We need a filter fan for control cabinets: one unit that draws room air through a dust filter and blows it into the cabinet. Our customers are panel builders with drives in dusty halls that get hosed down. A cabinet loses up to 1.3 kW and should stay within 10 K of the room, with one of our ordinary outlet filters fitted elsewhere. Plan on 20,000 units a year.

It has to fit the usual square cut-out, 292 mm nominal but anything from 291 to 293, in sheet of 1 to 3 mm. One person should be able to fit it from outside without tools, and it must only come out from inside the locked cabinet. Keep the face within 360 mm square, no more than 12 mm proud of the wall, and stay within 170 mm behind it. 4 kg at most. Supply is 230 V, 50 Hz behind a 6 A breaker; the installer brings a cable of up to 2.5 mm² and has a thermostat in the cabinet. The structure round the electrics must be V-0, and the fitted unit should pass IP55.

The filter gets changed by whoever is on shift, from outside, with the fan possibly running. So no tools, no more than 40 N to open it, nothing loose to drop except the filter itself, and no way for fingers to reach moving parts (ISO 13857). Filter class G4, with at least 0.25 m² of medium so that it isn't clogged in a fortnight. On the cabinet side, keep hands and stray cables out of the fan too.

## Design

**How much air, and through what**

The cabinet's 1,300 W and about 120 W from the fan itself must leave with a 10 K rise: 1,420 / (1.2 × 1,005 × 10) = 0.118 m³/s, or 424 m³/h, with an outlet filter in the way.

A 291 mm hole admits an axial fan of 200 or 250 mm. With a 92 mm hub, the 250 mm fan has 0.042 m² of annulus and passes this air at 2.8 m/s. The 200 mm fan has 0.025 m² and needs 4.8 m/s, so it throws away three times the velocity pressure. I take 250 mm, with an external rotor, which keeps the motor short inside the hub. I expect about 490 m³/h with the outlet filter.

A flat mat of 254 × 279 mm offers 0.071 m², far below the 0.25 asked for. Folding 0.5 mm polyester nonwoven into 36 pleats, 16 mm deep, gives 1,190 mm of medium across the same height: 1.19 × 0.254 = 0.30 m². The air then crosses it at 0.39 m/s instead of 1.7. Two felt strips, 5 mm thick, close the pleat ends.

**Splitting the frame**

Fingers need a grid in front of the rotor, and the motor needs struts behind it. Moulded in one piece, these would shut the 250 mm fan out. So a base holds the grid and the wall fixing, and a separate housing holds duct, struts and motor. A guard closes the rear. The fan enters the housing from its open front before the two meet.

Housing and guard are held by four diagonal hooks each. A hook is a stiff post with a thin leg, 1.1 mm thick, springing back from its top. The leg bends once to pass a window in the housing's plate; afterwards a pull runs along it. Each barb bites 1.2 mm, and a screwdriver frees it. Eight lugs on the base centre the housing with 0.4 mm of play, and the lower pair carries its weight, so the hooks need not.

**Catching any sheet from 1 to 3 mm**

Screws would need tools, so the base snaps in. A single shoulder fails: set 4 mm behind the flange for 3 mm sheet, it leaves a 3 mm gap on 1 mm sheet, and the gasket stands only 2.2 mm proud. Instead, each of four wings has six tongues, with their nearest edges 1.5 to 4.0 mm behind the flange in steps of 0.5. A bent tongue's shoulder swings about half a millimetre forward, so the one that snaps ends roughly 0.55 to 1.05 mm behind the sheet.

The foam gasket, 4.4 mm high, takes up that play. It is left 2.75 to 3.25 mm, which is a squeeze of 38 to 26 %. At 25 % the foam takes 15 kPa, so over some 5,300 mm² it pushes with about 80 N, or 20 N on each of four tongues; a tighter fit and the unit's weight add to that. A heel on each tongue bears on the cut-out's edge and keeps the loaded tongue from splaying. The walls under the wings stay closed, so no air gets round the filter.

**Changing the filter**

A lift-off cover is simpler but can be dropped. Mine tilts on pins at its lower edge and carries the filter with it, in two clips and on two shelves. Two stays stop it at 40°, and the filter lifts out. Someone will lean on it: 30 N at the top edge, 319 mm from the hinge, against stays with a lever of about 30 mm, puts some 160 N on each. Nose and stop are therefore raked 20°, so that load draws them together, and the cheeks are thickened behind the stays.

Pushed shut, the cover presses the filter 1.6 mm onto an endless rib on the base's floor. Two barbs with 1.5 mm of bite hold it; their 35° slopes let a finger pull it open.

Twelve slats at 22 mm pitch rise inward, so water runs back out. Each spans 21 mm of the pitch, so the mould halves can meet between them. Water that gets past runs down into the tray and leaves behind the cover's lower edge, through a drain 160 mm wide and 1.3 mm from front to back.

**Duct, motor and leads**

At the blades the throat's radius is about 127.3 mm, which leaves some 2.3 mm at the tips. It flares to a rounded square at both ends. Eight struts carry the 1.75 kg fan. They deepen from 16.5 mm at the seat to 24.5 mm at the duct. My estimate puts the first whirl at 56 to 64 Hz, against 42 Hz running; this wants a run-up test.

The square plates leave corners free outside the round duct. One takes the run capacitor and a four-pole spring terminal, both clear of the air stream. One strut is an 8 mm wide channel that parts the motor's leads from the blades; three cable ties hold them to bars in its floor, and they leave over a rounded bead.

**Making it**

At 20,000 a year, the base, cover, badge, housing and guard are injection-moulded in PC-ABS V0. It is flame-retardant and tough enough for legs that bend once by some 2 to 3 %. Draft is mostly 0.5 to 1°. The base needs slides under its wings; its latch ledges and cover stops leave four windows in the floor, which polyester film patches seal. The housing needs two cores in the bore and four diagonal slides round its waist. The gasket is foamed in a shut mould, the pleats are set hot in a ribbed tool, and strips and patches are die-cut.

I buy the fan, capacitor, terminal, screws, washers, nut and ties. Washers of 16 mm spread the M4 motor screws' load on the 3 mm plastic seat, which would otherwise creep when warm.

**Order of assembly**

1. Bond gasket and patches to the base.
2. Thread the leads through the seat, put the fan in from the front and screw it from behind. Lay and tie the leads.
3. Fit capacitor and terminal, and connect them.
4. Snap the guard to the housing, and the housing to the base.
5. Glue the strips to the pleats. Stake the badge to the cover and slide the filter in.
6. Hook the cover on lying level and swing it up; its stays snap past their stops.
7. Test earth, insulation, current and direction.

**Check against the brief**

- Cut-out and sheet: met. The rigid parts measure 290.4 mm at most, and the tongues cover 1 to 3 mm.
- Fitting without tools, release only from inside: met, as the tongues snap in and can be pressed back only from behind the wall. Fitting by one person: not shown. The push it takes, which squeezes the gasket to half its height, is to be tested.
- Face: met, 320 mm. Proud of the wall: met, 10 mm at worst, with badge and gasket gap. Behind it: met, 150.4 mm at most.
- Mass: met, 3.4 kg.
- Supply: met. The unit draws 0.53 A at 230 V, and the terminal takes 2.5 mm².
- Cooling: to be tested with a mesh in the guard; 424 m³/h needed, about 490 expected without it. Whether the filter still lets 424 through after a fortnight in a dusty hall isn't shown, so the test must include a filter loaded like that.
- Filter area: met, 0.30 m². Class G4: to be tested on the pleated medium.
- V-0 structure: met by all five mouldings.
- Opening force: to be tested. I estimate 29 N, or about 20 N with the filter pushing. No tools and nothing loose: met.
- Fingers, from outside: met at the blades, not yet at the hub. The grid's slots are 7.6 mm, with the hub 20 mm and the blades 34 mm behind the bars' front. The standard asks for 20 mm, so the hub has no margin for tolerances. Those of base, housing and fan must be added up, and the hub set back by as much. At the middle, a cross inside a ring of 26 mm would leave four quadrants about 10 mm across. Only the smooth hub turns behind them, yet the standard asks for more distance. So an extra ring, 13 mm across, parts them into slots of 13 - 6.5 - 2.4 = 4.1 mm and openings just under 4 mm.
- Cabinet side: missed in part. Hands and sheathed cables over 8 mm are kept out, but a loose single wire can poke through. The guard's rings are 3.2 mm thick: at 3 mm, the slots would reach 8.1 mm on its slope, just over the 8 mm that its distance allows for fingers, and these leave 11 / cos 9° - 3.2 = 7.9 mm. Against wires, a mesh finer than the thinnest of them, of V-0 plastic or earthed metal, must line the guard; how it is held has to be worked out, and the air it costs has to be measured in the cooling test. The model that follows has neither this mesh nor the hub set back, nor the thicker spokes and the radius at the hooks' feet that I ask for below, and can't be released without all four.
- IP55: to be tested. A jet brings 12.5 l/min; I estimate about 4.2 reach the tray and that the drain passes 4.5 to 4.9. That margin is thin.

Other open points: the gasket's squeeze may fall to 18 to 28 % as the plastic creeps, so IP55 must be tested at that squeeze too. A hard transport jolt can make the sharp corners at a base hook's foot yield; they need a radius, still to be sized and drawn. A 50 N push beside a corner of the guard starts to yield its spoke. A hand that slips during wiring can push harder, so the spokes there must be thicker; by how much has to be worked out. The leads beside the duct have single insulation and no sleeve, so the fan is to be isolated before anyone works there.

design.py (build123d, millimetres) builds the pieces and their assembly, and ends with product, the parts list, where each made piece names the folder of its shop programs. Its other words: bodies: what moves as one, the first standing still; joins: how the copies of a body hold; joints: a tree, each at 0 in the pose drawn; after: joints that move first; holds_by: the pair that keeps a setting, or hand, or load; lifts_off: kept on by its weight, or free to be pulled out; stops: copies that meet at the end of a range; followers: pushed along until they touch; order: each copy with the way it comes from, and how far; show: about six seconds of the product at work; stands: false if it is held, hung or bolted down; mounted: what a wall, door or bench holds; comes_out: pulls right out; along: threaded on before the wire is fixed; part_of: the larger machine; limbs: a latch, tab or flap that bends as part of its piece; yearly: how many are made in a year; spec: the ratings, loads, sizes and flows of such a product; turn: leaves its place by turning; tools: tool points with their payload; harnesses: wires and cables with their ends, holds and runs, cut to length. Part 1 of 2:

FILE: design.py
"""Enclosure filter fan for a 292 mm cut-out, 230 V.

Pieces are modelled as seen from inside the cabinet: the fan's axis is z, counted
from the cover's face toward the rear, and y is up.
"""
from math import asin, atan2, cos, degrees, hypot, log, radians, sin, sqrt, tan

from build123d import *


WALL = 2.5
DRAFT = 1
PLAY = 0.2
PANEL_Z = 7  # outer face of the cabinet's wall
FOOT = (Align.CENTER, Align.MIN)
UP, DOWN = (Align.CENTER, Align.CENTER, Align.MIN), (Align.CENTER, Align.CENTER, Align.MAX)
CORNERS = [Rot(Z=45 + 90 * k) for k in range(4)]

# Cover
FACE = 320
FACE_CORNER, FACE_EDGE = 6, 0.8
RIM, RIM_Z = 2, 6.5
WINDOW_X, WINDOW_Y, BOW_R = 138, 139.5, 700
SLATS, SLAT_PITCH = 12, 22
SLAT_NOSE, SLAT_RISE, SLAT_Z = 2.5, 18.5, 19.5
SLAT_GAP, SLAT_CREST = SLAT_PITCH - SLAT_NOSE, (SLAT_RISE, SLAT_Z - 2)
SLAT_BELLY = (5.4, 12.1)  # the middle of a slat's back
CHEEK, CHEEK_TOP, SLAT_TOP = 2, WINDOW_Y + 0.6, WINDOW_Y - 2.5
HOOD_W, HOOD_Z, HOOD_LEAN = 254, 10, 8  # stiffens the top border from cheek to cheek
GROOVES, GROOVE_W, GROOVE_DEEP = 57, 1.6, 0.5
SEAM_OFFSET, SEAM_W = 2.5, 1
GUIDE_Y, GUIDE_Z = 89, 32  # the cheeks rise here to guide the filter
CLIP_X, CLIP_T, CLIP_Y, CLIP_W, CLIP_Z = 132.2, 2.4, 94, 14, 37.1  # two clips carry the filter out with the cover
LIP_X, LIP_W, LIP_Z = 130.3, 8, 35.8  # their lips lie behind its strips
BACKERS, BACKER_PITCH, BACKER_Y, BACKER_W, BACKER_T = 7, 40, 132, 8, 1.5  # ribs that back its first and last pleats
SHELF_X, SHELF_W, SHELF_Z = 70, 24, 30  # the filter stands on two shelves
PADS = [(40, 150), (125, 150), (153, 90), (153, 0), (153, -90)]  # stops on the flange
TONGUE_X, TONGUE_T, TONGUE_W = 138.2, 2.2, 12  # latches
LATCH_Y, LATCH_Z, LATCH_W, LATCH_BITE = 115, 22.5, 4, 1.5  # their barbs
LATCH_SLOPE, LATCH_PRELOAD = tan(radians(35)), 0.05  # a pull of 20 N frees them
BARB_Z = LATCH_Z - LATCH_PRELOAD + LATCH_BITE * LATCH_SLOPE
STAY_X, STAY_Y, STAY_Z = 139.6, -131, 37  # two fins, whose noses end the cover's swing
STAY_BITE, STAY_FACE, STAY_RAKE = 1.6, 7, 20  # nose and stop are raked, so that load draws them together
FIN_X, FIN_OUT, FIN_Y, FIN_KNEE, FIN_END = 135.6, 137.5, -120, -109, -82.5
RAKE = tan(radians(STAY_RAKE))
FIN = [(STAY_X, STAY_Y), (FIN_OUT, STAY_Y - (STAY_X - FIN_OUT) * RAKE), (FIN_OUT, FIN_KNEE), (139.5, FIN_END), (137.7, FIN_END),
       (FIN_X, FIN_KNEE), (FIN_X, -138.5), (FIN_OUT, -138.5), (STAY_X, -135.5)]  # in plan
DOUBLER = [(135.2, -78), (127, -78), (127, -132), (135.2, -92)]  # thickens the cheek where a fin loads it
HINGE_X, HINGE_Y, HINGE_Z = 147, -158.6, 4  # low enough for the rim to swing clear of the wall
STUD_D, STUD_L, SOCKET_R, KNUCKLE = 2.6, 3, 2.7, 52  # the base's two knuckles take the place of the cover's lower rim
SADDLES, SADDLE_W, SADDLE_PITCH = 4, 4.5, 11.5  # the cover rests on each knuckle's pin with these
SADDLE_PLANES = [Plane.YZ.offset(HINGE_X - KNUCKLE / 2 + (k - (SADDLES - 1) / 2) * SADDLE_PITCH) for k in range(SADDLES)]
SOCKETS = [(HINGE_X, 1), (HINGE_X - KNUCKLE, -1)]  # one at each end of a knuckle: x, and the way it runs
OPEN = 40

# Badge
BADGE_W, BADGE_H, BADGE_T, BADGE_FIELD = 41, 14, 1.5, (29, 9)
BADGE_Y = FACE / 2 - BADGE_H / 2
PEG_D, PEG_Y, PEG_PITCH, HEAD_D, HEAD_T = 2, 147.5, 24, 4, 0.8  # hot-staked behind the cover

# Base: fits the customary cut-out of 292 x 292 (291 to 293) in sheet of 1 to 3
FLANGE, FLANGE_Z = 314, 3
TRAY, TRAY_HIGH, TRAY_STEP, BASE_Z = 285, 289, 210, 40
FLOOR_Z = BASE_Z - WALL
GASKET, GASKET_R, GASKET_Z = 307, 7, 4.8
GASKET_W, GASKET_H, GASKET_CROWN = 4.4, 4.4, 2  # the wall squeezes it by about 25 to 40%, as the wings' tongues catch
LAND_X, LAND_FALL = 84, 0.7  # the flange's back falls away toward the sides, as room and draft under the wings
DRAIN_W, DIMPLE_X, DIMPLE_Y = 160, 151, (-85, -35, 35, 85)  # marks for M4 screws on a square of 302
TONGUES, TONGUE_PITCH, SLIT = 6, 5.5, 1
WING_W, WING_RECESS = TONGUES * TONGUE_PITCH, 1
WING_TIP_Y, WING_TIP_Z, WING_GRADE = 149.5, 11.4, 3  # the tongues' shoulders lie 1.5 to 4 behind the flange
WING_Y, WING_T, WING_KNEE_Z, WING_ROOT_Z = 145, 1.9, 28, 37  # from root to knee a tongue clears the cut-out
HEEL_Y, HEEL_T, HEEL_L = 147.5, 0.9, 1  # its heel springs against the cut-out's edge, and keeps it from splaying
GRID_W, GRID_H, GRID_R = 256, 258, 48
GRID_RINGS, GRID_EYE, GRID_PITCH, GRID_SPOKES, GRID_BAR = 15, 13, 10, 66, 2.4
GRID_RING, GRID_SPOKE = (4, 2), (4.5, 4)  # their depths in front of and behind the base's back
SEAL_SIDE, SEAL_END, SEAL_H = 1.6, 2.4, 3.6  # an endless rib, pressed 1.6 into the filter's strips and end folds
SEAL_EAR_X, SEAL_EAR_Y = 132.6, 116  # it runs round the hooks' windows
NIB_X, NIB_ROOT, NIB_W, NIB_WINDOW = 138.4, 141, 10, 4  # ledges for the latches, stops for the stays
# Where a stay's face meets the tip of its stop when the cover is open: its two ends, in y and z
STOP = [Vector(HINGE_Y, HINGE_Z) + Vector(STAY_Y - STAY_BITE * RAKE + down * tan(radians(DRAFT / 2)) - HINGE_Y, STAY_Z - down - HINGE_Z).rotate(Axis.Z, -OPEN) for down in (STAY_FACE, 0)]
NIBS = [(LATCH_Y, LATCH_Z), (STOP[0].X + NIB_W / 2, HINGE_Z + 0.8)]
PATCH_X, PATCH_W, PATCH_H, PATCH_T = 137.5, 8, 18, 0.25  # film over the four windows that the mould leaves beside the filter
PATCHES = [Pos(side * PATCH_X, y, BASE_Z - PATCH_T) for y, _ in NIBS for side in (1, -1)]
LUG_PITCH, LUG_W, LUG_T, LUG_H = 46, 9, 2.3, 4.5  # they centre the fan housing and bear its weight
LUG_PLAY, LUG_LEAD = 0.4, 0.8

# Fan housing; u runs out along a diagonal, v across it
PLATE, PLATE_CORNER, PLATE_T, PLATE_TIP = 284, 2.5, 3.2, 2.4
REAR_Z = 144.5
BORE_R = 127
DUCT_R = BORE_R + WALL
DUCT_START = 25  # the angle at which the duct's sections begin
# Inlet bell and outlet, inside and outside, in rows of (z, half width, half diagonal)
BORE = [[(BASE_Z, 135.5, 168), (47.5, 132, 148.5), (61, 128, 130.5), (72, 126.5, 126.5)], [(120, 126.5, 126.5), (134, 131, 147), (REAR_Z, 135.5, 168.5)]]
SKIN = [[(41.5, 138, 172), (49.5, 134, 150), (62, 130.5, 133), (72, 129, 129)], [(118.5, 129, 129), (132.5, 133.5, 150), (143, 138, 172)]]
MID_WALL = [[(z, half + 1, diagonal + 1) for z, half, diagonal in rows] for rows in BORE]
NOTCH_X, NOTCH_W, PRY_W = 139.5, 63, 22
EYE_U0, EYE_U1, EYE_W, EYE_R = 173, 180, 16, 1  # windows for the hooks
RIB_V, RIB_W, RIB_R = -13.5, 3.4, 1
RIB = [(172, 45), (150, 52), (135, 63), (132, 74), (132, 117), (172, 139.5)]  # its crest, in u and z
STRUTS, STRUT_ANGLE, STRUT_OFFSET, STRUT_W, STRUT_Z = 8, 152, -35, 4.2, 120
STRUT_PLACES = [Rot(Z=STRUT_ANGLE + 360 / STRUTS * k) * Pos(Y=STRUT_OFFSET) for k in range(STRUTS)]
CHANNEL_W, LEADS_IN = 8, 10  # the first strut carries the motor's leads
EXIT_X, EXIT_L, EXIT_W, EXIT_R = 143, 15, 7, 1  # they leave by a slot in the outlet's flare
BEAD_R, BEAD_Z = 1.5, 133.8  # a round bead on the edge that they turn over
TIES, TIE_START, TIE_PITCH = 3, 45, 34  # 2.5 mm cable ties hold them on the channel's floor
TIE_X = [TIE_START + k * TIE_PITCH for k in range(TIES)]
TIE_BAR, TIE_SLOT_L, TIE_SLOT_W = 3, 4, 2  # each goes round a bar between two slots
SEAT_R, SEAT_Z, SEAT_T, SEAT_HOLE = 48, 128, 3, 8
STRUT_R0, STRUT_R1 = SEAT_R + 2, BORE_R - 5  # between these radii the struts grow deeper
WIRING, SPARE = 135, 225  # the diagonals with the terminal and with the spare bosses
DECK_Z, DECK_R, DECK_EDGE, CAP_U, CAP_V, CAP_HOLE = 52, 134, 1.5, 149, 22, 8.5  # the capacitor's platform
LOOP_U, LOOP_V, LOOP_L, LOOP_W, LOOP_H = 156, -8, 7, 2.4, 4  # eye for the supply cable's tie
BOSS_D, PILOT = 6.5, 2.3
SPARE_U, SPARE_V, SPARE_Z = 134, (-27, 13), (76, 108)

# Hooks of base and guard: a stiff post, from whose top a barbed leg springs back toward the plate.
# A pull loads the leg along its length; a screwdriver frees it.
HOOK_W, HOOK_H = 8, 9
POST_U0, POST_U1, POST_T, POST_FOOT = 173.8, 177, 2.4, 14
LEG_U, LEG_T, LEG_GAP, LEG_L = 178.7, 1.1, 1.2, 7
HOOK_GRIP, HOOK_BITE = 2.55, 1.2
BASE_BARB = (HOOK_GRIP, 0.45)  # its height, and the rise of its face: it wedges onto the plate and leaves no play
HOOK_WINDOW, HOOK_SLIT_U, PRONG_GAP = 181.4, 175.5, 2.6

# Guard
GUARD_PAD, GUARD_PAD_PITCH = 0.4, 76  # the frame stands on pads, and is sprung down at its corners until the barbs catch
GUARD_Z, GUARD_BARB = REAR_Z + GUARD_PAD, (HOOK_GRIP + GUARD_PAD, 0)
FRAME_Z = GUARD_Z + WALL
OPENING, OPENING_R = 274, 55
DISC_R, DEPTH = 70, 157
RINGS, RING_R, RING_PITCH, RING_D, RING_GAP = 9, 79, 11, 3.2, 60  # the slots stay under 8 on the slope too
SPOKES, SPOKE_D = 8, 4
DOME_Z, DOME_R, DOME_SLOPE = 155.4, 118, 9
SQUARE, SQUARE_X, SQUARE_Y, ARROW_X = 8, 22, 34, 42

# Filter: pleated polyester nonwoven between two edge strips
FILTER_W, FILTER_H = 264, 279  # class G4
FILTER_T, STRIP_T = 16, 5
PLEATS, MEDIUM, PLEAT_R = 36, 0.5, 0.75
PLEAT_STEP = FILTER_H / PLEATS / 2
SEAL_Y = FILTER_H / 2 - PLEAT_STEP  # the first and last folds at the rear
PLEAT_RISE = FILTER_T - MEDIUM - 2 * PLEAT_R  # between the centres of the folds
PLEAT_ANGLE = degrees(atan2(PLEAT_RISE, PLEAT_STEP) + asin(2 * PLEAT_R / hypot(PLEAT_RISE, PLEAT_STEP)))

# Bought parts
FAN_D, BLADES, BLADE_Z, BLADE_ANGLE = 250, 5, 92, 46
ROTOR_D, ROTOR_Z, ROTOR_L, STATOR_D, TUBE_D, TUBE_Z = 92, 56, 60, 88, 24, 66
BLADE = [(ROTOR_D / 2 - 10, 60, 38), (FAN_D / 2 + 1, 150, 17)]  # radius, chord and pitch angle at root and tip
MOTOR_PCD = 58
MOTOR_SCREWS = [corner * Pos(MOTOR_PCD / 2, 0) for corner in CORNERS]
CAP_D, CAP_H, CAP_STUD, CAP_POLES, CAP_LEAD = 30, 52, 10, 16, 11
TERM_U, TERM_V, TERM_Z = 136.5, -16, 90
TERM_W, TERM_L, TERM_H, TERM_EARS, EAR_T = 20, 32, 20, 29, 2.5
POLE_PITCH, MARKER_W, MARKER_DEEP = 5, 7, 0.8
POLES = {net: (1.5 - k) * POLE_PITCH for k, net in enumerate(("L", "N", "PE", "AUX"))}  # AUX joins capacitor and auxiliary winding
SUPPLY_ROW, SUPPLY_ENTRY = 10.5, 4.2
LEAD_ROWS, LEAD_ENTRY, ENTRY_DEEP, CLAMP_W, CLAMP_H = (-7, -13), 3.6, 6, 3, 8  # for ferrules to DIN 46228-4 with an 8 mm pin
LEAD_D, M4_WASHER, M4_LOCK, M8_WASHER = 1.8, 1.2, 0.9, 0.8
BOSSES = [(WIRING, TERM_U, TERM_V + side * TERM_EARS / 2, TERM_Z) for side in (1, -1)] + [(SPARE, SPARE_U, v, z) for v in SPARE_V for z in SPARE_Z]

# Wiring: the main winding lies between L and N, the auxiliary winding between AUX and N, the capacitor between L and AUX
COLOURS = {"L": "black", "N": "blue", "PE": "green-yellow", "AUX": "brown"}
AMPS = {"L": 0.45, "N": 0.53, "PE": 0, "AUX": 0.35}
BUNDLE_D, CAP_RISE = 5.6, 7  # the motor's four leads together; the arch at each end of a capacitor lead
EXIT_BENDS = [(125, 126), (143, 140), (154, 138)]  # up the flare and over the bead, in x and z
BREAKOUT, BREAKOUT_WAY = (160, 7, 123), (0.3, -0.5, -0.8)  # where the motor's leads part, in u, v and z
# From there to the terminal: row of entries, free length, bends, and rise above the entry
TAILS = {"L": (0, 38, [], 10.5),
         "N": (1, 46, [(168, -10, 118)], 14),
         "PE": (0, 42, [(162.5, -6.5, 104)], 6.5),
         "AUX": (0, 48, [(163, -16, 111)], 7.5)}


def at(z):
    return Plane.XY.offset(z)


def spot(place, x, y, z):
    return [round(v, 2) for v in (place * Pos(x, y, z)).position]


def clipped_square(size, corner):
    with BuildSketch() as square:
        Rectangle(size, size)
        chamfer(square.vertices(), corner)
    return square.sketch


def bowed(grow, low, high):
    """The outline of the louvre window from y = low to high, wider by grow on each side."""
    with BuildSketch() as outline:
        with BuildLine():
            for side in (1, -1):
                ThreePointArc(*[(side * (WINDOW_X - BOW_R + sqrt((BOW_R + grow) ** 2 - y * y)), y) for y in (low, 0, high)])
            for ends in vertices().group_by(Axis.Y):
                Line(*ends)
        make_face()
    return outline.sketch


def bowed_body(grow, low, high, depth, lean):
    """The same as a body from the face back, drafted outward (lean 1) or inward (-1)."""
    with BuildPart() as body:
        for z in (0, depth):
            more = lean * z * tan(radians(DRAFT))
            with BuildSketch(at(z)):
                add(bowed(grow + more, low - more, high + more))
        loft(ruled=True)
    return body.part


def along_slats(section, within):
    """A section in y and z, run across the window at the sill and at each slat."""
    with BuildPart() as bars:
        with BuildSketch(Plane.YZ), Locations(*[(k * SLAT_PITCH - WINDOW_Y, 0) for k in range(SLATS + 1)]):
            add(section)
        extrude(amount=FACE / 2, both=True)
        add(within, mode=Mode.INTERSECT)
    return bars.part


def louvre_mouths():
    """The room in front of each slat."""
    with BuildSketch() as mouth:
        with BuildLine():
            ThreePointArc((0, 0), (8, 10), SLAT_CREST)
            Polyline(SLAT_CREST, (SLAT_GAP, 1), (SLAT_GAP, 0), (0, 0))
        make_face()
    roof = Plane(Pos(Y=WINDOW_Y) * Rot(X=90 + HOOD_LEAN))
    return along_slats(mouth.sketch, bowed_body(0, -FACE / 2, FACE / 2, SLAT_Z, -1).split(roof))


def make_cover():
    with BuildSketch() as slat:  # with its mouth still filled
        with BuildLine():
            back = ThreePointArc((-SLAT_NOSE, 1), SLAT_BELLY, (SLAT_RISE - 0.5, SLAT_Z))
            Polyline(back @ 1, SLAT_CREST, (SLAT_GAP, 1), (SLAT_GAP, 0), (-SLAT_NOSE, 0), back @ 0)
        make_face()

    with BuildPart() as fittings:  # those of one side
        with BuildSketch(at(STAY_Z)):
            Polygon(*FIN, align=None)
        extrude(amount=WALL - STAY_Z, taper=-DRAFT / 2)
        split(bisect_by=Plane(Pos(0, FIN_Y, STAY_Z) * Rot(X=-40)), keep=Keep.BOTTOM)
        with BuildSketch(at(WALL)), Locations((TONGUE_X - TONGUE_T / 2, LATCH_Y)):
            Rectangle(TONGUE_T, TONGUE_W)
        extrude(amount=LATCH_Z + 5.5 - WALL, taper=DRAFT / 2)
        root, tip = TONGUE_X - 0.5, NIB_X + LATCH_BITE
        with BuildSketch(Plane.XZ.offset(-LATCH_Y)):
            Polygon((root, BARB_Z - (tip - root) * LATCH_SLOPE), (tip, BARB_Z), (tip, BARB_Z + 0.6), (root, LATCH_Z + 5), align=None)
        extrude(amount=LATCH_W / 2, both=True)
        with BuildSketch(Plane.YZ.offset(SHELF_X)), Locations((-WINDOW_Y, 0)):
            Polygon((-2.2, WALL), (0.3, WALL), (-0.2, SHELF_Z), (-1.7, SHELF_Z), align=None)
        extrude(amount=SHELF_W / 2, both=True)
        for y, wide, high in ((CLIP_Y, CLIP_W, CLIP_Z), (-GUIDE_Y - 2, CLIP_W / 2, SHELF_Z)):  # a clip, and below it a plain guide
            with BuildSketch(at(WALL)), Locations((CLIP_X + CLIP_T / 2, y)):
                Rectangle(CLIP_T, wide)
            extrude(amount=high - WALL, taper=DRAFT / 2)
        with Locations(((LIP_X + CLIP_X + 1) / 2, CLIP_Y, CLIP_Z)):  # the lip, and its seat on a slat's back
            Box(CLIP_X + 1 - LIP_X, LIP_W, CLIP_Z - SLAT_BELLY[1], align=DOWN)
        with BuildSketch(at(WALL)), Locations(*PADS):
            Circle(2)
        extrude(amount=FLANGE_Z - WALL)
        for x, way in SOCKETS:
            with BuildSketch(Plane.YZ.offset(x)), Locations((HINGE_Y, HINGE_Z)):
                Circle(SOCKET_R)
                Rectangle(2 * SOCKET_R, 4 * SOCKET_R, align=(Align.MAX, Align.CENTER), mode=Mode.SUBTRACT)
                Rectangle(SOCKET_R, SOCKET_R, align=(Align.MIN, Align.MAX))
            extrude(amount=way * 2 * STUD_L)
        with BuildSketch(*SADDLE_PLANES), Locations((HINGE_Y, HINGE_Z)):
            seat, half = STUD_D / 2, HINGE_Z - WALL
            Polygon((seat, -half), (SOCKET_R + half, -half), (SOCKET_R, 0), (SOCKET_R - 0.5, half), (seat, half), align=None)
        extrude(amount=SADDLE_W / 2, both=True)

    with BuildPart() as reliefs:  # those of one side
        for x, way in SOCKETS:  # open below: the cover is hooked on lying level, and swung up
            with BuildSketch(Plane.YZ.offset(x)), Locations((HINGE_Y - 2, HINGE_Z)):
                SlotCenterToCenter(4, STUD_D + PLAY)
            extrude(amount=way * (STUD_L + PLAY))
        with BuildSketch(at(WALL)), Locations((FACE / 2, LATCH_Y)):  # a notch in the rim, in line with the barb
            Rectangle(3 * RIM, LATCH_W)
        extrude(amount=RIM_Z)
        with Locations((CLIP_X, CLIP_Y, SLAT_Z)):  # a window under the lip
            Box(3 * CLIP_T, LIP_W, LIP_Z - SLAT_Z, align=UP)

    with BuildPart() as grooves:
        with BuildSketch(Plane.YZ), GridLocations(2 * WINDOW_Y / (GROOVES - 1), 0, GROOVES, 1):
            Polygon((-GROOVE_W / 2, 0), (GROOVE_W / 2, 0), (0, GROOVE_DEEP), align=None)
        extrude(amount=FACE / 2, both=True)
        add(bowed_body(SEAM_OFFSET, -FACE / 2, FACE / 2, WALL, 0), mode=Mode.SUBTRACT)

    with BuildPart() as cover:
        with BuildSketch():
            add(clipped_square(FACE, FACE_CORNER))
        extrude(amount=RIM_Z, taper=DRAFT)
        chamfer(cover.edges().group_by(Axis.Z)[0], FACE_EDGE)
        with BuildSketch(at(WALL)):
            add(clipped_square(FACE - 2 * RIM, FACE_CORNER - 1))
        extrude(amount=RIM_Z, taper=-DRAFT, mode=Mode.SUBTRACT)
        with BuildSketch(at(WALL)), Locations((0, -FACE / 2)):  # there is no rim along hinge and drain
            Rectangle(2 * HINGE_X, 3 * RIM)
        extrude(amount=RIM_Z, mode=Mode.SUBTRACT)
        add(bowed_body(CHEEK, -WINDOW_Y, CHEEK_TOP, GUIDE_Z, -0.5))
        with BuildSketch():
            Polygon(*DOUBLER, align=None)
        extrude(amount=GUIDE_Z, taper=DRAFT / 2)
        add(bowed_body(PLAY, -WINDOW_Y, CHEEK_TOP, GUIDE_Z, 0.5), mode=Mode.SUBTRACT)
        with BuildSketch(Plane.YZ) as crest, Locations((0, SLAT_Z)):
            Rectangle(FACE, GUIDE_Z, align=FOOT)
            Trapezoid(2 * GUIDE_Y, GUIDE_Z, 25, align=FOOT, mode=Mode.SUBTRACT)
            fillet(crest.vertices().filter_by(lambda v: round(abs(v.X)) == GUIDE_Y), 30)
        extrude(amount=FACE / 2, both=True, mode=Mode.SUBTRACT)
        add(along_slats(slat.sketch, bowed_body(CHEEK / 2, -WINDOW_Y - 0.8, SLAT_TOP, SLAT_Z, -1)))
        with BuildSketch(), Locations((0, WINDOW_Y - 0.6)):
            Rectangle(HOOD_W, 3)
        extrude(amount=HOOD_Z, taper=DRAFT)
        with BuildSketch(at(SLAT_Z)), GridLocations(BACKER_PITCH, 2 * BACKER_Y, BACKERS, 2):
            Rectangle(BACKER_T, BACKER_W)
        extrude(amount=-SLAT_Z / 2 - 1, taper=-DRAFT / 2)
        add([fittings.part, fittings.part.mirror(Plane.YZ)])
        add(louvre_mouths(), mode=Mode.SUBTRACT)
        add([reliefs.part, reliefs.part.mirror(Plane.YZ)], mode=Mode.SUBTRACT)
        with BuildSketch():  # the seam beside the grooved borders
            add(bowed(SEAM_OFFSET + SEAM_W / 2, -FACE / 2, FACE / 2))
            add(bowed(SEAM_OFFSET - SEAM_W / 2, -FACE / 2, FACE / 2), mode=Mode.SUBTRACT)
        extrude(amount=GROOVE_DEEP + 0.1, mode=Mode.SUBTRACT)
        add(grooves.part, mode=Mode.SUBTRACT)
        with Locations((0, PEG_Y)), GridLocations(PEG_PITCH, 0, 2, 1):
            Hole((PEG_D + PLAY) / 2)
    return cover.part


def make_badge(head=HEAD_D):
    """As staked; with head = PEG_D, as moulded."""
    with BuildPart() as badge:
        with BuildSketch():
            Trapezoid(BADGE_W, BADGE_H, 78)
        extrude(amount=-BADGE_T, taper=3)
        with BuildSketch(at(-BADGE_T)):
            Rectangle(*BADGE_FIELD)
        extrude(amount=-0.4)
        with Locations((0, PEG_Y - BADGE_Y, WALL)), GridLocations(PEG_PITCH, 0, 2, 1):
            Cylinder(PEG_D / 2, WALL, align=DOWN)
            Cylinder(head / 2, HEAD_T * (HEAD_D / head) ** 2, align=UP)
    return badge.part


def hooks(grip, wedge):
    """Four hooks that stand up from a plate under z = 0 and catch in the fan housing's windows."""
    tip, heel, bend, top = EYE_U1 + HOOK_BITE, grip - HEEL_L, grip + LEG_L, grip + HOOK_H
    with BuildPart() as hook:
        with BuildSketch(*[Plane(corner * Plane.XZ.location) for corner in CORNERS]):
            with BuildLine():
                roll = RadiusArc((POST_U1, 0), (POST_U1 - WALL, -WALL), WALL)
                post = Polyline(roll @ 1, (POST_U0, -WALL), (POST_U0, 0), (LEG_U - LEG_GAP - POST_T, top), (LEG_U + 0.3, top))
                leg = Polyline(post @ 1, (LEG_U + LEG_T, top - 1.2), (EYE_U1, grip + 3.5), (tip, grip + 1), (tip, grip + wedge),
                               (EYE_U1, grip), (EYE_U1, heel), (EYE_U1 - HEEL_T, heel), (LEG_U, bend))
                crook = ThreePointArc(leg @ 1, (LEG_U - LEG_GAP / 2, bend + LEG_GAP / 2), (LEG_U - LEG_GAP, bend))
                Line(crook @ 1, roll @ 0)
            make_face()
        extrude(amount=HOOK_W / 2, both=True)
        with BuildSketch(*[Plane(corner * Plane.YZ.offset((POST_U0 + POST_U1) / 2).location) for corner in CORNERS]):
            Trapezoid(POST_FOOT, HOOK_GRIP, 60, align=FOOT)
        extrude(amount=POST_T / 2, both=True)
    return hook.part


def hook_windows(start, wide, deep):
    with BuildPart() as windows:
        with BuildSketch(), Locations(*CORNERS), Locations((start, 0)):
            Rectangle(HOOK_WINDOW - start, wide, align=(Align.MIN, Align.CENTER))
        extrude(amount=-deep)
    return windows.part


def tray(inset, z0, z1):
    """The base's box, smaller by inset. Top and bottom step in under the wings."""
    with BuildPart() as box:
        for z in (z0, z1):
            more = (BASE_Z - z) * tan(radians(DRAFT)) - inset
            half = TRAY / 2 + more
            high = half if inset else half - WING_RECESS
            with BuildSketch(at(z)) as outline:
                Polygon((half, high), (0, high + 1.5), (-half, high), (-half, -high), (0, -high - 1.5), (half, -high), align=None)
                if inset:
                    fillet(outline.vertices().filter_by(lambda v: abs(v.X) > 1), 2 * inset)
                Rectangle(TRAY_STEP + 2 * more, TRAY_HIGH + 2 * more)
        loft(ruled=True)
    return box.part


def wing_section(x):
    """Outline in y and z of a wing. From the corner inward it grows longer and lower, for thinner sheet."""
    grade = WING_GRADE * (TRAY / 2 - x) / WING_W
    y, z, root = WING_TIP_Y - grade / 6, WING_TIP_Z - grade, WING_ROOT_Z - grade / 5
    wall, inner = TRAY / 2 - WING_RECESS - PLAY, WING_Y - WING_T - grade / 10
    return [(y, z), (y, z + 0.5), (y - 1.8, z + 6), (WING_Y + 0.2, WING_KNEE_Z), (WING_Y, BASE_Z), (wall, BASE_Z), (wall, root), (inner, root),
            (inner + 0.2, WING_KNEE_Z), (HEEL_Y - HEEL_T, z - HEEL_L), (HEEL_Y, z - HEEL_L), (HEEL_Y, z)]


def seal_outline(inside):
    """The outer (0) or inner (1) edge of the rib that the filter seals on."""
    with BuildSketch() as outline:
        less, end = 2 * inside * SEAL_END, SEAL_Y + SEAL_END / 2
        Rectangle(GRID_W + 2 * (1 - inside) * SEAL_SIDE, 2 * end - less)
        with GridLocations(0, end + SEAL_EAR_Y, 1, 2):
            Rectangle(2 * SEAL_EAR_X - less, end - SEAL_EAR_Y - less)
    return outline.sketch


def grid_bar(front, back):
    with BuildSketch() as bar:
        with Locations((0, BASE_Z)):
            Trapezoid(GRID_BAR, front, 88, rotation=180, align=FOOT)
            Trapezoid(GRID_BAR, back, 87, align=FOOT)
    return bar.sketch


def nib_windows():
    """The room behind each ledge and stop, out through the floor, where a patch seals it."""
    with BuildPart() as windows:
        for y, z in NIBS:
            with BuildSketch(at(BASE_Z)), Locations((0, y)), GridLocations(TRAY - 2 * WALL, 0, 2, 1):
                Rectangle(2 * NIB_WINDOW, NIB_W + 2)
            extrude(amount=z - 0.5 - BASE_Z, taper=DRAFT)
        add(tray(WALL, FLANGE_Z, BASE_Z), mode=Mode.INTERSECT)
    return windows.part


def gasket_outline():
    with BuildSketch() as outline:
        RectangleRounded(GASKET + GASKET_W, GASKET + GASKET_W, GASKET_R + GASKET_W / 2)
        RectangleRounded(GASKET - GASKET_W, GASKET - GASKET_W, GASKET_R - GASKET_W / 2, mode=Mode.SUBTRACT)
    return outline.sketch


def make_base():
    with BuildPart() as wing:
        for x in (TRAY / 2, TRAY / 2 - WING_W):
            with BuildSketch(Plane.YZ.offset(x)):
                Polygon(*wing_section(x), align=None)
        loft(ruled=True)
        with BuildSketch(at(PANEL_Z)), Locations(((TRAY - WING_W + SLIT / 2) / 2, TRAY / 2)), GridLocations(TONGUE_PITCH, 0, TONGUES, 1):
            Rectangle(TONGUE_PITCH - SLIT, 30)
        extrude(amount=BASE_Z, taper=0.6, mode=Mode.INTERSECT)
        mirror(about=Plane.XZ)

    tip = STAY_X - STAY_BITE
    with BuildPart() as stop:  # its front is a ramp, which the stay passes once, when the cover is fitted
        with BuildSketch(Plane.YZ.offset(tip)):
            (y0, z0), (y1, z1) = [(point.X, point.Y) for point in STOP]
            Polygon((y0, z0), (y0, FLANGE_Z), (y0 + NIB_W, FLANGE_Z), (y0 + NIB_W - 0.2, z1), (y1, z1), align=None)
        extrude(amount=NIB_ROOT - tip)
        chamfer(stop.edges().group_by(Axis.Z)[0].sort_by(Axis.X)[0], STAY_BITE + 2 * PLAY)
        split(bisect_by=Plane((tip, y1, z1), z_dir=(STAY_FACE * RAKE, z0 - z1, y1 - y0)), keep=Keep.BOTTOM)

    with BuildPart() as saddle_room:
        with BuildSketch(*SADDLE_PLANES), Locations((HINGE_Y, HINGE_Z)):
            edge = SOCKET_R + PLAY
            Polygon((0, -2), (edge + 2, -2), (edge, 0), (edge, 2), (0, 2), align=None)
        extrude(amount=SADDLE_W / 2 + 2 * PLAY, both=True)

    with BuildPart() as fittings:  # those of one side
        add([wing.part, stop.part])
        with BuildSketch(Plane.XZ.offset(-LATCH_Y)):
            Polygon((NIB_ROOT, LATCH_Z - 6), (NIB_ROOT, LATCH_Z + (NIB_ROOT - NIB_X) * LATCH_SLOPE), (NIB_X, LATCH_Z), (NIB_X, LATCH_Z - 1), align=None)
        extrude(amount=NIB_W / 2, both=True)
        knuckle = Plane.YZ.offset(HINGE_X - KNUCKLE / 2)
        with BuildSketch(knuckle), Locations((HINGE_Y, HINGE_Z - STUD_D / 2)):
            Rectangle(-HINGE_Y - (GASKET + GASKET_W) / 2, STUD_D, align=Align.MIN)
            Rectangle(12, GASKET_Z - HINGE_Z + STUD_D / 2, align=Align.MIN)
        extrude(amount=KNUCKLE / 2 - PLAY, both=True)
        add(saddle_room.part, mode=Mode.SUBTRACT)
        with BuildSketch(knuckle), Locations((HINGE_Y, HINGE_Z)):
            Circle(STUD_D / 2)
        extrude(amount=KNUCKLE / 2 + STUD_L, both=True)
        with BuildSketch(knuckle), Locations((HINGE_Y, HINGE_Z)):  # a spine backs the pin, level with the cover's rim
            Trapezoid(STUD_D, RIM_Z - HINGE_Z, 87, align=FOOT)
        extrude(amount=KNUCKLE / 2 - PLAY, both=True)

    with BuildPart() as grid:
        with BuildSketch(Plane.XZ), Locations((GRID_EYE / 2, 0), *[(GRID_EYE + k * GRID_PITCH, 0) for k in range(GRID_RINGS)]):  # the first keeps fingers out of the eye
            add(grid_bar(*GRID_RING))
        revolve()
        with BuildSketch(Plane.XZ), GridLocations(GRID_SPOKES, 0, 3, 1):
            add(grid_bar(*GRID_SPOKE))
        with BuildSketch(Plane.YZ):
            add(grid_bar(*GRID_SPOKE))
        extrude(amount=TRAY / 2, both=True)
        for z, more in ((SLAT_Z + FILTER_T, 1), (BASE_Z, 2), (BASE_Z + 7, -30)):  # it falls back from the inlet bell
            with BuildSketch(at(z)):
                RectangleRounded(GRID_W + more, GRID_H + more, GRID_R)
        loft(ruled=True, mode=Mode.INTERSECT)
        with Locations(Rot(Z=WIRING) * Pos(CAP_U, CAP_V, DECK_Z - CAP_STUD - 0.5)):  # and from the capacitor's nut
            Cone(8.5, 14, 5, align=UP, mode=Mode.SUBTRACT)

    with BuildPart() as seal:
        for inside, taper, mode in ((0, DRAFT, Mode.ADD), (1, -DRAFT, Mode.SUBTRACT)):
            with BuildSketch(at(FLOOR_Z)):
                add(seal_outline(inside))
            extrude(amount=-SEAL_H, taper=taper, mode=mode)

    with BuildPart() as lug:
        with BuildSketch(at(BASE_Z)):
            Rectangle(LUG_T, LUG_W, align=(Align.MIN, Align.CENTER))
        extrude(amount=LUG_H, taper=DRAFT)
        chamfer(lug.edges().group_by(Axis.Z)[-1].sort_by(Axis.X)[0], LUG_LEAD)

    with BuildPart() as base:
        with BuildSketch(at(FLANGE_Z)):
            add(clipped_square(FLANGE, FACE_CORNER - 1))
            with Locations((0, -(GASKET + GASKET_W) / 2)):  # room for the cover's hinge
                Rectangle(FACE, 5, align=(Align.CENTER, Align.MAX), mode=Mode.SUBTRACT)
        extrude(amount=PANEL_Z - FLANGE_Z)
        with BuildSketch(at(GASKET_Z)):
            add(gasket_outline())
            with PolarLocations(FLANGE / 2, 3, 180, 270):  # the groove has no outer lip at the sides and below
                Rectangle(GASKET_W, 2 * WING_TIP_Y + 3)
        extrude(amount=GASKET_H, mode=Mode.SUBTRACT)
        with BuildSketch(Plane.XZ):
            for side in (1, -1):
                Polygon((side * LAND_X, PANEL_Z), (side * FACE / 2, PANEL_Z - LAND_FALL), (side * FACE / 2, PANEL_Z), align=None)
        extrude(amount=FACE / 2, both=True, mode=Mode.SUBTRACT)
        add(tray(0, FLANGE_Z, BASE_Z))
        add(tray(WALL, FLANGE_Z, FLOOR_Z), mode=Mode.SUBTRACT)
        with BuildSketch(at(FLANGE_Z)):
            with Locations((0, -TRAY_HIGH / 2)):  # drain
                Rectangle(DRAIN_W, 30)
            with Locations(*[(x, -DIMPLE_X) for x in DIMPLE_Y]):  # it leaves a land round each mark
                Circle(4, mode=Mode.SUBTRACT)
            with PolarLocations(DIMPLE_X, 4), Locations(*[(0, y) for y in DIMPLE_Y]):  # drilling marks for screw fixing
                Circle(2)
            with Locations((0, PEG_Y)), GridLocations(PEG_PITCH, 0, 2, 1):  # room for the badge's heads
                Circle(HEAD_D / 2 + 0.6)
        extrude(amount=0.8, mode=Mode.SUBTRACT)
        with BuildSketch(at(FLOOR_Z)):
            RectangleRounded(GRID_W, GRID_H, GRID_R)
        extrude(amount=WALL, mode=Mode.SUBTRACT)
        add([nib_windows(), saddle_room.part, saddle_room.part.mirror(Plane.YZ)], mode=Mode.SUBTRACT)
        add([grid.part, seal.part, fittings.part, fittings.part.mirror(Plane.YZ)])
        with Locations(*PATCHES):
            Box(PATCH_W + 2 * PLAY, PATCH_H + 2 * PLAY, PATCH_T, align=UP, mode=Mode.SUBTRACT)
        with PolarLocations(NOTCH_X + LUG_PLAY, 4), GridLocations(0, LUG_PITCH, 1, 2):
            add(lug.part)
        with Locations((0, 0, BASE_Z)):
            add(hook_windows(POST_U1, HOOK_W, WALL + SEAL_H), mode=Mode.SUBTRACT)
            add(hooks(*BASE_BARB))
            with Locations(*CORNERS[:2]), Locations((EYE_U1 + HOOK_BITE, 0)):  # the upper barbs have two prongs
                Box(2 * HOOK_BITE, PRONG_GAP, HOOK_H, align=UP, mode=Mode.SUBTRACT)
    return base.part


def make_gasket():
    with BuildPart() as gasket:
        with BuildSketch():
            add(gasket_outline())
        extrude(amount=GASKET_H)
        fillet(gasket.edges().group_by(Axis.Z)[-1], GASKET_CROWN)
    return gasket.part


def make_patch():  # self-adhesive film
    with BuildPart() as patch:
        Box(PATCH_W, PATCH_H, PATCH_T, align=UP)
    return patch.part


def duct(radius, flares):
    """A round throat with a flare at each end, whose sections fill out from a circle toward a square."""
    with BuildPart() as body:
        with Locations(Pos(Z=flares[0][0][0] + 1) * Rot(Z=DUCT_START)):
            Cone(radius + 0.8, radius - 0.2, REAR_Z - BASE_Z - 5, align=UP)
        for rows in flares:
            for z, half, diagonal in rows:
                power = log(2) / log(sqrt(2) * half / diagonal)
                rays = [Vector(1, 0).rotate(Axis.Z, DUCT_START + angle) for angle in range(0, 360, 10)]
                with BuildSketch(at(z)):
                    with BuildLine():
                        add(Edge.make_spline([ray * half / (abs(ray.X) ** power + abs(ray.Y) ** power) ** (1 / power) for ray in rays], periodic=True, parameters=range(len(rays) + 1)))
                    make_face()
            loft()
    return body.part


def deck(grow, z0, z1):
    """The capacitor's platform, larger by grow and drafted toward the rear."""
    with BuildPart() as body:
        for z in (z0, z1):
            g = grow - (z - DECK_Z) * tan(radians(DRAFT))
            u, v0, v1 = EYE_U0 - 2 + g, RIB_V - g, CAP_V + CAP_D / 2 + WALL + g
            with BuildSketch(at(z).rotated((0, 0, WIRING))) as outline:
                Polygon((110, v0 - 0.6), (u, v0), (u, v1), (110, v1 + 1), align=None)
                fillet(outline.vertices().group_by(Axis.X)[-1].sort_by(Axis.Y)[-1], 24 + g)
        loft(ruled=True)
    return body.part


def loop_eye():
    with BuildPart() as eye:
        with BuildSketch(Plane(Rot(Z=WIRING) * Plane.XZ.offset(-LOOP_V).location)), Locations((LOOP_U, DECK_Z - WALL)):
            Trapezoid(LOOP_L, WALL + LOOP_H, 80, align=FOOT)
        extrude(amount=LOOP_W / 2, both=True)
    return eye.part


def strut_fronts():
    """The room in front of the motor's seat and its struts."""
    with BuildPart() as room:
        with BuildSketch(Plane.XZ):
            Polygon((0, 0), (PLATE, 0), (PLATE, STRUT_Z), (STRUT_R1, STRUT_Z), (STRUT_R0, SEAT_Z), (0, SEAT_Z), align=None)
        revolve()
    return room.part


def lead_slots():
    """The openings in the channel's floor: a pair for each cable tie, and the leads' way out."""
    with BuildPart() as slots:
        with BuildSketch(Plane(STRUT_PLACES[0] * Pos(Z=STRUT_Z))):
            with Locations(*[(x, 0) for x in TIE_X]), GridLocations(0, TIE_BAR + TIE_SLOT_W, 1, 2):
                Rectangle(TIE_SLOT_L, TIE_SLOT_W)
            with Locations((EXIT_X + EXIT_L / 2, 0)):
                RectangleRounded(EXIT_L, EXIT_W, EXIT_R)
        extrude(amount=REAR_Z - STRUT_Z, taper=-DRAFT / 2)
    return slots.part


def make_fan_housing():
    with BuildPart() as plate:
        for z, size in ((0, 2), (PLATE_TIP, 2), (PLATE_T, 1.1)):  # drafted toward the corners
            with BuildSketch(at(z)):
                RegularPolygon(size * PLATE / 2, 4)
        loft(ruled=True)
        with BuildSketch():
            add(clipped_square(PLATE, PLATE_CORNER))
            with PolarLocations(PLATE / 2, 4):
                for wide, x in ((NOTCH_W, NOTCH_X), (PRY_W, NOTCH_X - 1)):
                    Trapezoid(wide, PLATE / 2 - x, 42, rotation=90, align=FOOT, mode=Mode.SUBTRACT)
            with Locations(*CORNERS), Locations(((EYE_U0 + EYE_U1) / 2, 0)):
                RectangleRounded(EYE_U1 - EYE_U0, EYE_W, EYE_R, mode=Mode.SUBTRACT)
        extrude(amount=2 * WALL, mode=Mode.INTERSECT)

    with BuildPart() as rib:
        with BuildSketch(Plane.XZ.offset(-RIB_V)):
            with BuildLine():
                bell = Spline(*RIB[:4], tangents=((-3, 0.6), (0, 1)))
                Polyline(*RIB[3:], (RIB[-1][0], REAR_Z - 1), (120, REAR_Z - 1), (120, BASE_Z + 1), (RIB[0][0], BASE_Z + 1), bell @ 0)
            make_face()
        extrude(amount=RIB_W, both=True)
        with BuildSketch(), Locations((120, RIB_V)):
            Trapezoid(RIB_W, 60, 89.4, rotation=-90, align=FOOT)
        extrude(amount=REAR_Z, mode=Mode.INTERSECT)
        flanks = rib.faces().sort_by(SortBy.AREA)[-2:]
        fillet(flanks.edges().filter_by(lambda edge: edge.center().X > DUCT_R and BASE_Z + 2 < edge.center().Z < REAR_Z - 2), RIB_R)

    with BuildPart() as platform:
        add(deck(0, BASE_Z + 1, DECK_Z))
        fillet(platform.edges().group_by(Axis.Z)[-1].sort_by_distance(spot(Rot(Z=WIRING), EYE_U0, 2 * CAP_V, DECK_Z))[:3], DECK_EDGE)

    with BuildPart() as spider:  # motor seat and struts
        with BuildSketch(*[Plane(strut * Plane.YZ.offset(20).location) for strut in STRUT_PLACES[1:]]), Locations((0, STRUT_Z)):
            Trapezoid(STRUT_W, REAR_Z - STRUT_Z, 89.4, align=FOOT)
            with Locations((0, REAR_Z - STRUT_Z)):
                Trapezoid(1.5, 2, 87, rotation=180, align=FOOT, mode=Mode.SUBTRACT)
        channel = Plane(STRUT_PLACES[0] * Plane.YZ.offset(20).location)
        with BuildSketch(channel), Locations((0, STRUT_Z)):
            Trapezoid(CHANNEL_W + 4, REAR_Z - STRUT_Z, 89.4, align=FOOT)
        extrude(amount=160)
        with BuildSketch(at(SEAT_Z)):
            Circle(SEAT_R)
        extrude(amount=REAR_Z - SEAT_Z, taper=DRAFT)
        with BuildSketch(at(REAR_Z)):
            Circle(SEAT_R - WALL)
        extrude(amount=SEAT_Z + SEAT_T - REAR_Z, taper=DRAFT, mode=Mode.SUBTRACT)
        with BuildPart(mode=Mode.SUBTRACT):
            with BuildSketch(channel.offset(-5)), Locations((0, REAR_Z)):
                Trapezoid(CHANNEL_W, REAR_Z - STRUT_Z, 89.4, rotation=180, align=FOOT)
            extrude(amount=170)
            add(Pos(Z=SEAT_T) * strut_fronts(), mode=Mode.SUBTRACT)
        with BuildSketch(Plane(STRUT_PLACES[0] * Plane.XZ.location)), Locations((EXIT_X - BEAD_R, BEAD_Z - WALL)):
            SlotCenterToCenter(2 * WALL, 2 * BEAD_R, rotation=90 - DRAFT)
        extrude(amount=CHANNEL_W / 2 + 1, both=True)
        add(strut_fronts(), mode=Mode.SUBTRACT)
        add(duct(BORE_R + 1, MID_WALL), mode=Mode.INTERSECT)
        Hole(SEAT_HOLE / 2)
        with Locations(*MOTOR_SCREWS):
            Hole(4.5 / 2)
        with Locations(STRUT_PLACES[0] * Pos(LEADS_IN, 0, SEAT_Z)):
            Hole(CHANNEL_W / 2)

    with BuildPart() as recess:  # the platform runs on into the bell
        add(deck(-0.5, DECK_Z, 70))
        Cylinder(DECK_R, 2 * REAR_Z, mode=Mode.SUBTRACT)

    with BuildPart() as bore:
        add(duct(BORE_R, BORE))
        with BuildPart(mode=Mode.SUBTRACT):
            add(deck(1.5, DECK_Z - WALL, 70))
            Cone(DECK_R - 1.5, DECK_R - 3, 80, align=UP, mode=Mode.SUBTRACT)
        add(deck(-WALL, BASE_Z, DECK_Z - WALL))

    with BuildPart() as housing:
        add(duct(DUCT_R, SKIN))
        add([Pos(Z=BASE_Z) * plate.part, Pos(Z=REAR_Z) * Rot(X=180) * plate.part, platform.part])
        add(recess.part, mode=Mode.SUBTRACT)
        with Locations(*CORNERS):
            add(rib.part)
        with BuildSketch(Plane(Rot(Z=WIRING) * Plane.XZ.offset(-LOOP_V).location)) as loop, Locations((LOOP_U, DECK_Z)):
            Polygon((-26, 0), (10, 0), (10, 1.5), (5, 2), (3, LOOP_H + 1.5), (-26, LOOP_H + 2), align=None)
            fillet(loop.vertices().filter_by(lambda v: LOOP_U < v.X < LOOP_U + 8), 2)
        extrude(amount=LOOP_W / 2, both=True)
        for angle, u, v, z in BOSSES:
            boss, high = Plane(Rot(Z=angle) * Pos(u, v, z) * Rot(Y=90)), u - sqrt(DUCT_R**2 - v * v)
            with Locations(boss.offset(-high - 2)):
                Cone(BOSS_D / 2 + 0.2, BOSS_D / 2, high + 2, align=UP)
            with Locations(boss):
                Hole(PILOT / 2, high + 0.8)
        add([bore.part, loop_eye()], mode=Mode.SUBTRACT)
        with Locations(Rot(Z=WIRING) * Pos(CAP_U, CAP_V, DECK_Z)):
            Hole(CAP_HOLE / 2, WALL)
        add(spider.part)
        add(lead_slots(), mode=Mode.SUBTRACT)
    return housing.part


def dome_z(r):
    """Height of the guard's bars, at their middle."""
    return DOME_Z - max(r - DOME_R, 0) * tan(radians(DOME_SLOPE))


def foot_section(bar):
    """A round-topped rib that takes in a bar of this diameter at the origin."""
    with BuildSketch() as section:
        r = bar / 2 + 0.2
        Polygon((-r - 0.3, -8), (r + 0.3, -8), (r, r), (-r, r), align=None)
        fillet(section.vertices().group_by(Axis.Y)[-1], bar / 2)
    return section.sketch


def guard_opening(grow):
    with BuildPart() as opening:
        with BuildSketch(at(GUARD_Z)):
            RectangleRounded(OPENING + 2 * grow, OPENING + 2 * grow, OPENING_R + grow)
        extrude(amount=DEPTH + 1 - GUARD_Z, taper=DRAFT)
    return opening.part

def make_guard():
    radii = [RING_R + k * RING_PITCH for k in range(RINGS)]
    with BuildPart() as spoke:
        for r in (DISC_R - 3, DOME_R, EYE_U0):
            with BuildSketch(Plane.YZ.offset(r)), Locations((0, dome_z(r))):
                Circle(SPOKE_D / 2)
        loft(ruled=True)

    with BuildPart() as bars:
        with BuildSketch(Plane.XZ), Locations(*[(r, dome_z(r)) for r in radii]):
            Circle(RING_D / 2)
        revolve()
        with PolarLocations(0, SPOKES):
            add(spoke.part)
        add(guard_opening(0.5), mode=Mode.INTERSECT)

    with BuildPart() as frame:  # with feet, where rings and spokes land on it
        with BuildSketch(Plane.XZ):
            for r in radii[-3:]:
                with Locations((r, dome_z(r))):
                    add(foot_section(RING_D))
        revolve()
        with BuildSketch(at(GUARD_Z)), PolarLocations(PLATE / 2, 4):
            Rectangle(RING_GAP, RING_GAP)
        extrude(amount=DEPTH - GUARD_Z, taper=-DRAFT, mode=Mode.SUBTRACT)
        with BuildPart(mode=Mode.PRIVATE) as spoke_foot:
            for r in (OPENING / 2 - 1, HOOK_SLIT_U):
                with BuildSketch(Plane.YZ.offset(r)), Locations((0, dome_z(r))):
                    add(foot_section(SPOKE_D))
            loft(ruled=True)
        with PolarLocations(0, SPOKES):
            add(spoke_foot.part)
        with BuildSketch(at(GUARD_Z)):
            Rectangle(FACE, FACE)
        extrude(amount=WALL)
        with BuildSketch(at(GUARD_Z)):
            add(clipped_square(PLATE, PLATE_CORNER))
        extrude(amount=DEPTH - GUARD_Z, taper=DRAFT, mode=Mode.INTERSECT)
        add(guard_opening(0), mode=Mode.SUBTRACT)

    with BuildPart() as guard:
        with BuildSketch(at(DEPTH)):
            Circle(DISC_R)
        extrude(amount=-WALL)
        fillet(guard.edges().group_by(Axis.Z)[-1], 1)
        with BuildSketch(at(DEPTH)), GridLocations(SQUARE_X, SQUARE_Y, 2, 2):
            Rectangle(SQUARE, SQUARE)
        extrude(amount=-WALL, mode=Mode.SUBTRACT)
        with BuildSketch(at(DEPTH)), GridLocations(2 * ARROW_X, 0, 2, 1):  # arrows
            Polygon((-1.5, -16), (1.5, -16), (1.5, 9), (4.5, 9), (0, 20), (-4.5, 9), (-1.5, 9), align=None)
        extrude(amount=0.4)
        add([bars.part, frame.part])
        with BuildSketch(at(GUARD_Z)), PolarLocations((OPENING + PLATE) / 4, 4), GridLocations(0, GUARD_PAD_PITCH, 1, 2):
            Circle(RING_D / 2)
        extrude(amount=-GUARD_PAD)
        with Locations(Pos(Z=GUARD_Z) * Rot(X=180)):
            add(hook_windows(HOOK_SLIT_U, HOOK_W + 2 * LEG_GAP, WALL), mode=Mode.SUBTRACT)
            add(hooks(*GUARD_BARB))
    return guard.part


def fold(k, side):
    """Start, tip and end, in y and z, of fold k on the medium's front (side -1) or back (1). Even folds lie at the front."""
    way = 1 if k % 2 else -1
    centre = Vector((k - PLEATS) * PLEAT_STEP, (FILTER_T + way * PLEAT_RISE) / 2)
    tip = Vector(0, way * PLEAT_R + side * MEDIUM / 2)
    return [centre + tip.rotate(Axis.Z, way * angle) for angle in (PLEAT_ANGLE, 0, -PLEAT_ANGLE)]


def make_filter_pleats():
    with BuildPart() as pack:
        with BuildSketch(Plane.YZ):
            with BuildLine():
                for side in (1, -1):
                    folds = [fold(k, side) for k in range(2 * PLEATS + 1)]
                    for before, after in zip(folds, folds[1:]):
                        Line(before[2], after[0])
                    for points in folds[1:-1]:
                        ThreePointArc(*points)
                Line(fold(0, 1)[2], fold(0, -1)[2])
                Line(fold(2 * PLEATS, 1)[0], fold(2 * PLEATS, -1)[0])
            make_face()
        extrude(amount=FILTER_W / 2 - STRIP_T, both=True)
    return pack.part


def make_filter_strip():
    with BuildPart() as strip:
        with BuildSketch():
            Trapezoid(FILTER_H, FILTER_T, 82, align=FOOT)
        extrude(amount=STRIP_T)
    return strip.part


def make_fan_stator():  # its windings, bearings, cut-out and earth point lie inside the bought unit
    with BuildPart() as stator:
        with BuildSketch(at(SEAT_Z)):
            Circle(STATOR_D / 2)
        extrude(amount=ROTOR_Z + ROTOR_L + 1 - SEAT_Z)
        with BuildSketch(at(SEAT_Z)):  # bearing tube
            Circle(TUBE_D / 2)
        extrude(amount=TUBE_Z - SEAT_Z)
        with Locations((0, 0, SEAT_Z)), Locations(*MOTOR_SCREWS):
            Hole(4 / 2, 9)
    return stator.part


def make_fan_rotor():
    with BuildPart() as blade:
        for r, chord, lean in BLADE:
            with BuildSketch(Plane((r, 0, BLADE_Z), (0, cos(radians(lean)), sin(radians(lean))), (1, 0, 0))):
                with BuildLine():
                    arcs = [ThreePointArc((-chord / 2, t), (0, t - chord / 16), (chord / 2, t)) for t in (0, 1.2)]
                    for end in (0, 1):
                        Line(arcs[0] @ end, arcs[1] @ end)
                make_face()
        loft()
        with BuildSketch() as plan:
            Polygon((30, -17), (FAN_D / 2 + 1, -69), (FAN_D / 2 + 1, 69), (30, 17), align=None)
            Circle(FAN_D / 2, mode=Mode.INTERSECT)
            fillet(plan.vertices().filter_by(lambda v: abs(v.Y) > 30), 7)
        extrude(amount=SEAT_Z, mode=Mode.INTERSECT)
    with BuildPart() as rotor:
        with Locations((0, 0, ROTOR_Z)):
            Cylinder(ROTOR_D / 2, ROTOR_L, align=UP)
        fillet(rotor.edges().group_by(Axis.Z)[0], 8)
        with PolarLocations(0, BLADES, BLADE_ANGLE):
            add(blade.part)
        with Locations((0, 0, TUBE_Z)):
            Cylinder(TUBE_D / 2 + 0.03, ROTOR_L, align=UP, mode=Mode.SUBTRACT)
    return rotor.part


def make_capacitor():
    with BuildPart() as case:
        Cylinder(CAP_D / 2, CAP_H, align=UP)
        fillet(case.edges().filter_by(GeomType.CIRCLE), 0.5)
        Cylinder(8 / 2, CAP_STUD, align=DOWN)  # M8 stud
        with Locations((0, 0, CAP_H)), GridLocations(CAP_POLES, 0, 2, 1):  # the insulated leads' roots
            Cylinder(LEAD_D / 2, CAP_LEAD, align=UP)
    return case.part


def make_terminal_clamps():
    with BuildPart() as clamps:
        with Locations((0, 0, TERM_H - ENTRY_DEEP)), GridLocations(0, POLE_PITCH, 1, len(POLES)):
            Box(TERM_L - 3, CLAMP_W, CLAMP_H, align=DOWN)
    return clamps.part


def make_terminal_body():
    """Four poles along y, each with two entries for the unit's leads. L, N and PE have a third, for the supply."""
    with BuildPart() as body:
        Box(TERM_L, TERM_W, TERM_H, align=UP)
        with BuildSketch():
            SlotCenterToCenter(TERM_EARS, 8, rotation=90)
            with GridLocations(0, TERM_EARS, 1, 2):
                Circle(3.2 / 2, mode=Mode.SUBTRACT)
        extrude(amount=EAR_T)
        with Locations((0, 0, TERM_H)):
            Box(MARKER_W, TERM_W, MARKER_DEEP, align=DOWN, mode=Mode.SUBTRACT)
            with Locations(*[(SUPPLY_ROW, y) for net, y in POLES.items() if net != "AUX"]):
                Hole(SUPPLY_ENTRY / 2, ENTRY_DEEP)
            with Locations(*[(x, y) for x in LEAD_ROWS for y in POLES.values()]):
                Hole(LEAD_ENTRY / 2, ENTRY_DEEP)
        add(make_terminal_clamps(), mode=Mode.SUBTRACT)
    return body.part


def pan_screw(d, length, head_d, head_h, point):
    with BuildPart() as screw:
        Cylinder(head_d / 2, head_h, align=UP)
        fillet(screw.edges().group_by(Axis.Z)[-1], head_h / 2)
        Cylinder(d / 2, length, align=DOWN)
        chamfer(screw.edges().group_by(Axis.Z)[0], point)
        with BuildSketch(at(head_h)):
            Rectangle(d, d / 4)
            Rectangle(d / 4, d)
        extrude(amount=-head_h / 2, mode=Mode.SUBTRACT)
    return screw.part


def washer(bore, outside, thick):
    with BuildPart() as ring:
        Cylinder(outside / 2, thick, align=UP)
        Hole(bore / 2)
    return ring.part


def make_motor_screw():
    return pan_screw(4, 12, 8, 3.1, 0.45)


def make_terminal_screw():
    return pan_screw(2.9, 9.5, 5.5, 2.4, 1.1)


def make_motor_washer():  # wide, so that the warm plastic seat does not creep
    return washer(4.3, 16, M4_WASHER)


def make_lock_washer():
    with BuildPart() as ring:
        add(washer(4.6, 7.6, M4_LOCK))
        with Locations(Pos(3, 0, M4_LOCK / 2) * Rot(X=30)):
            Box(3, 0.3, 3, mode=Mode.SUBTRACT)
    return ring.part


def make_capacitor_washer():  # its teeth are pressed flat
    return washer(8.4, 15, M8_WASHER)


def make_capacitor_nut():
    with BuildPart() as nut:
        with BuildSketch():
            RegularPolygon(13 / 2, 6, major_radius=False)
            Circle(8 / 2, mode=Mode.SUBTRACT)
        extrude(amount=4)
    return nut.part


UNIT = Plane((0, 0, FACE / 2), x_dir=(-1, 0, 0), z_dir=(0, 1, 0)).location
BAY = UNIT * Rot(Z=WIRING)
CAPACITOR = BAY * Pos(CAP_U, CAP_V, DECK_Z)
TERMINAL = BAY * Pos(TERM_U, TERM_V, TERM_Z) * Rot(Y=90)
CHANNEL = UNIT * STRUT_PLACES[0]
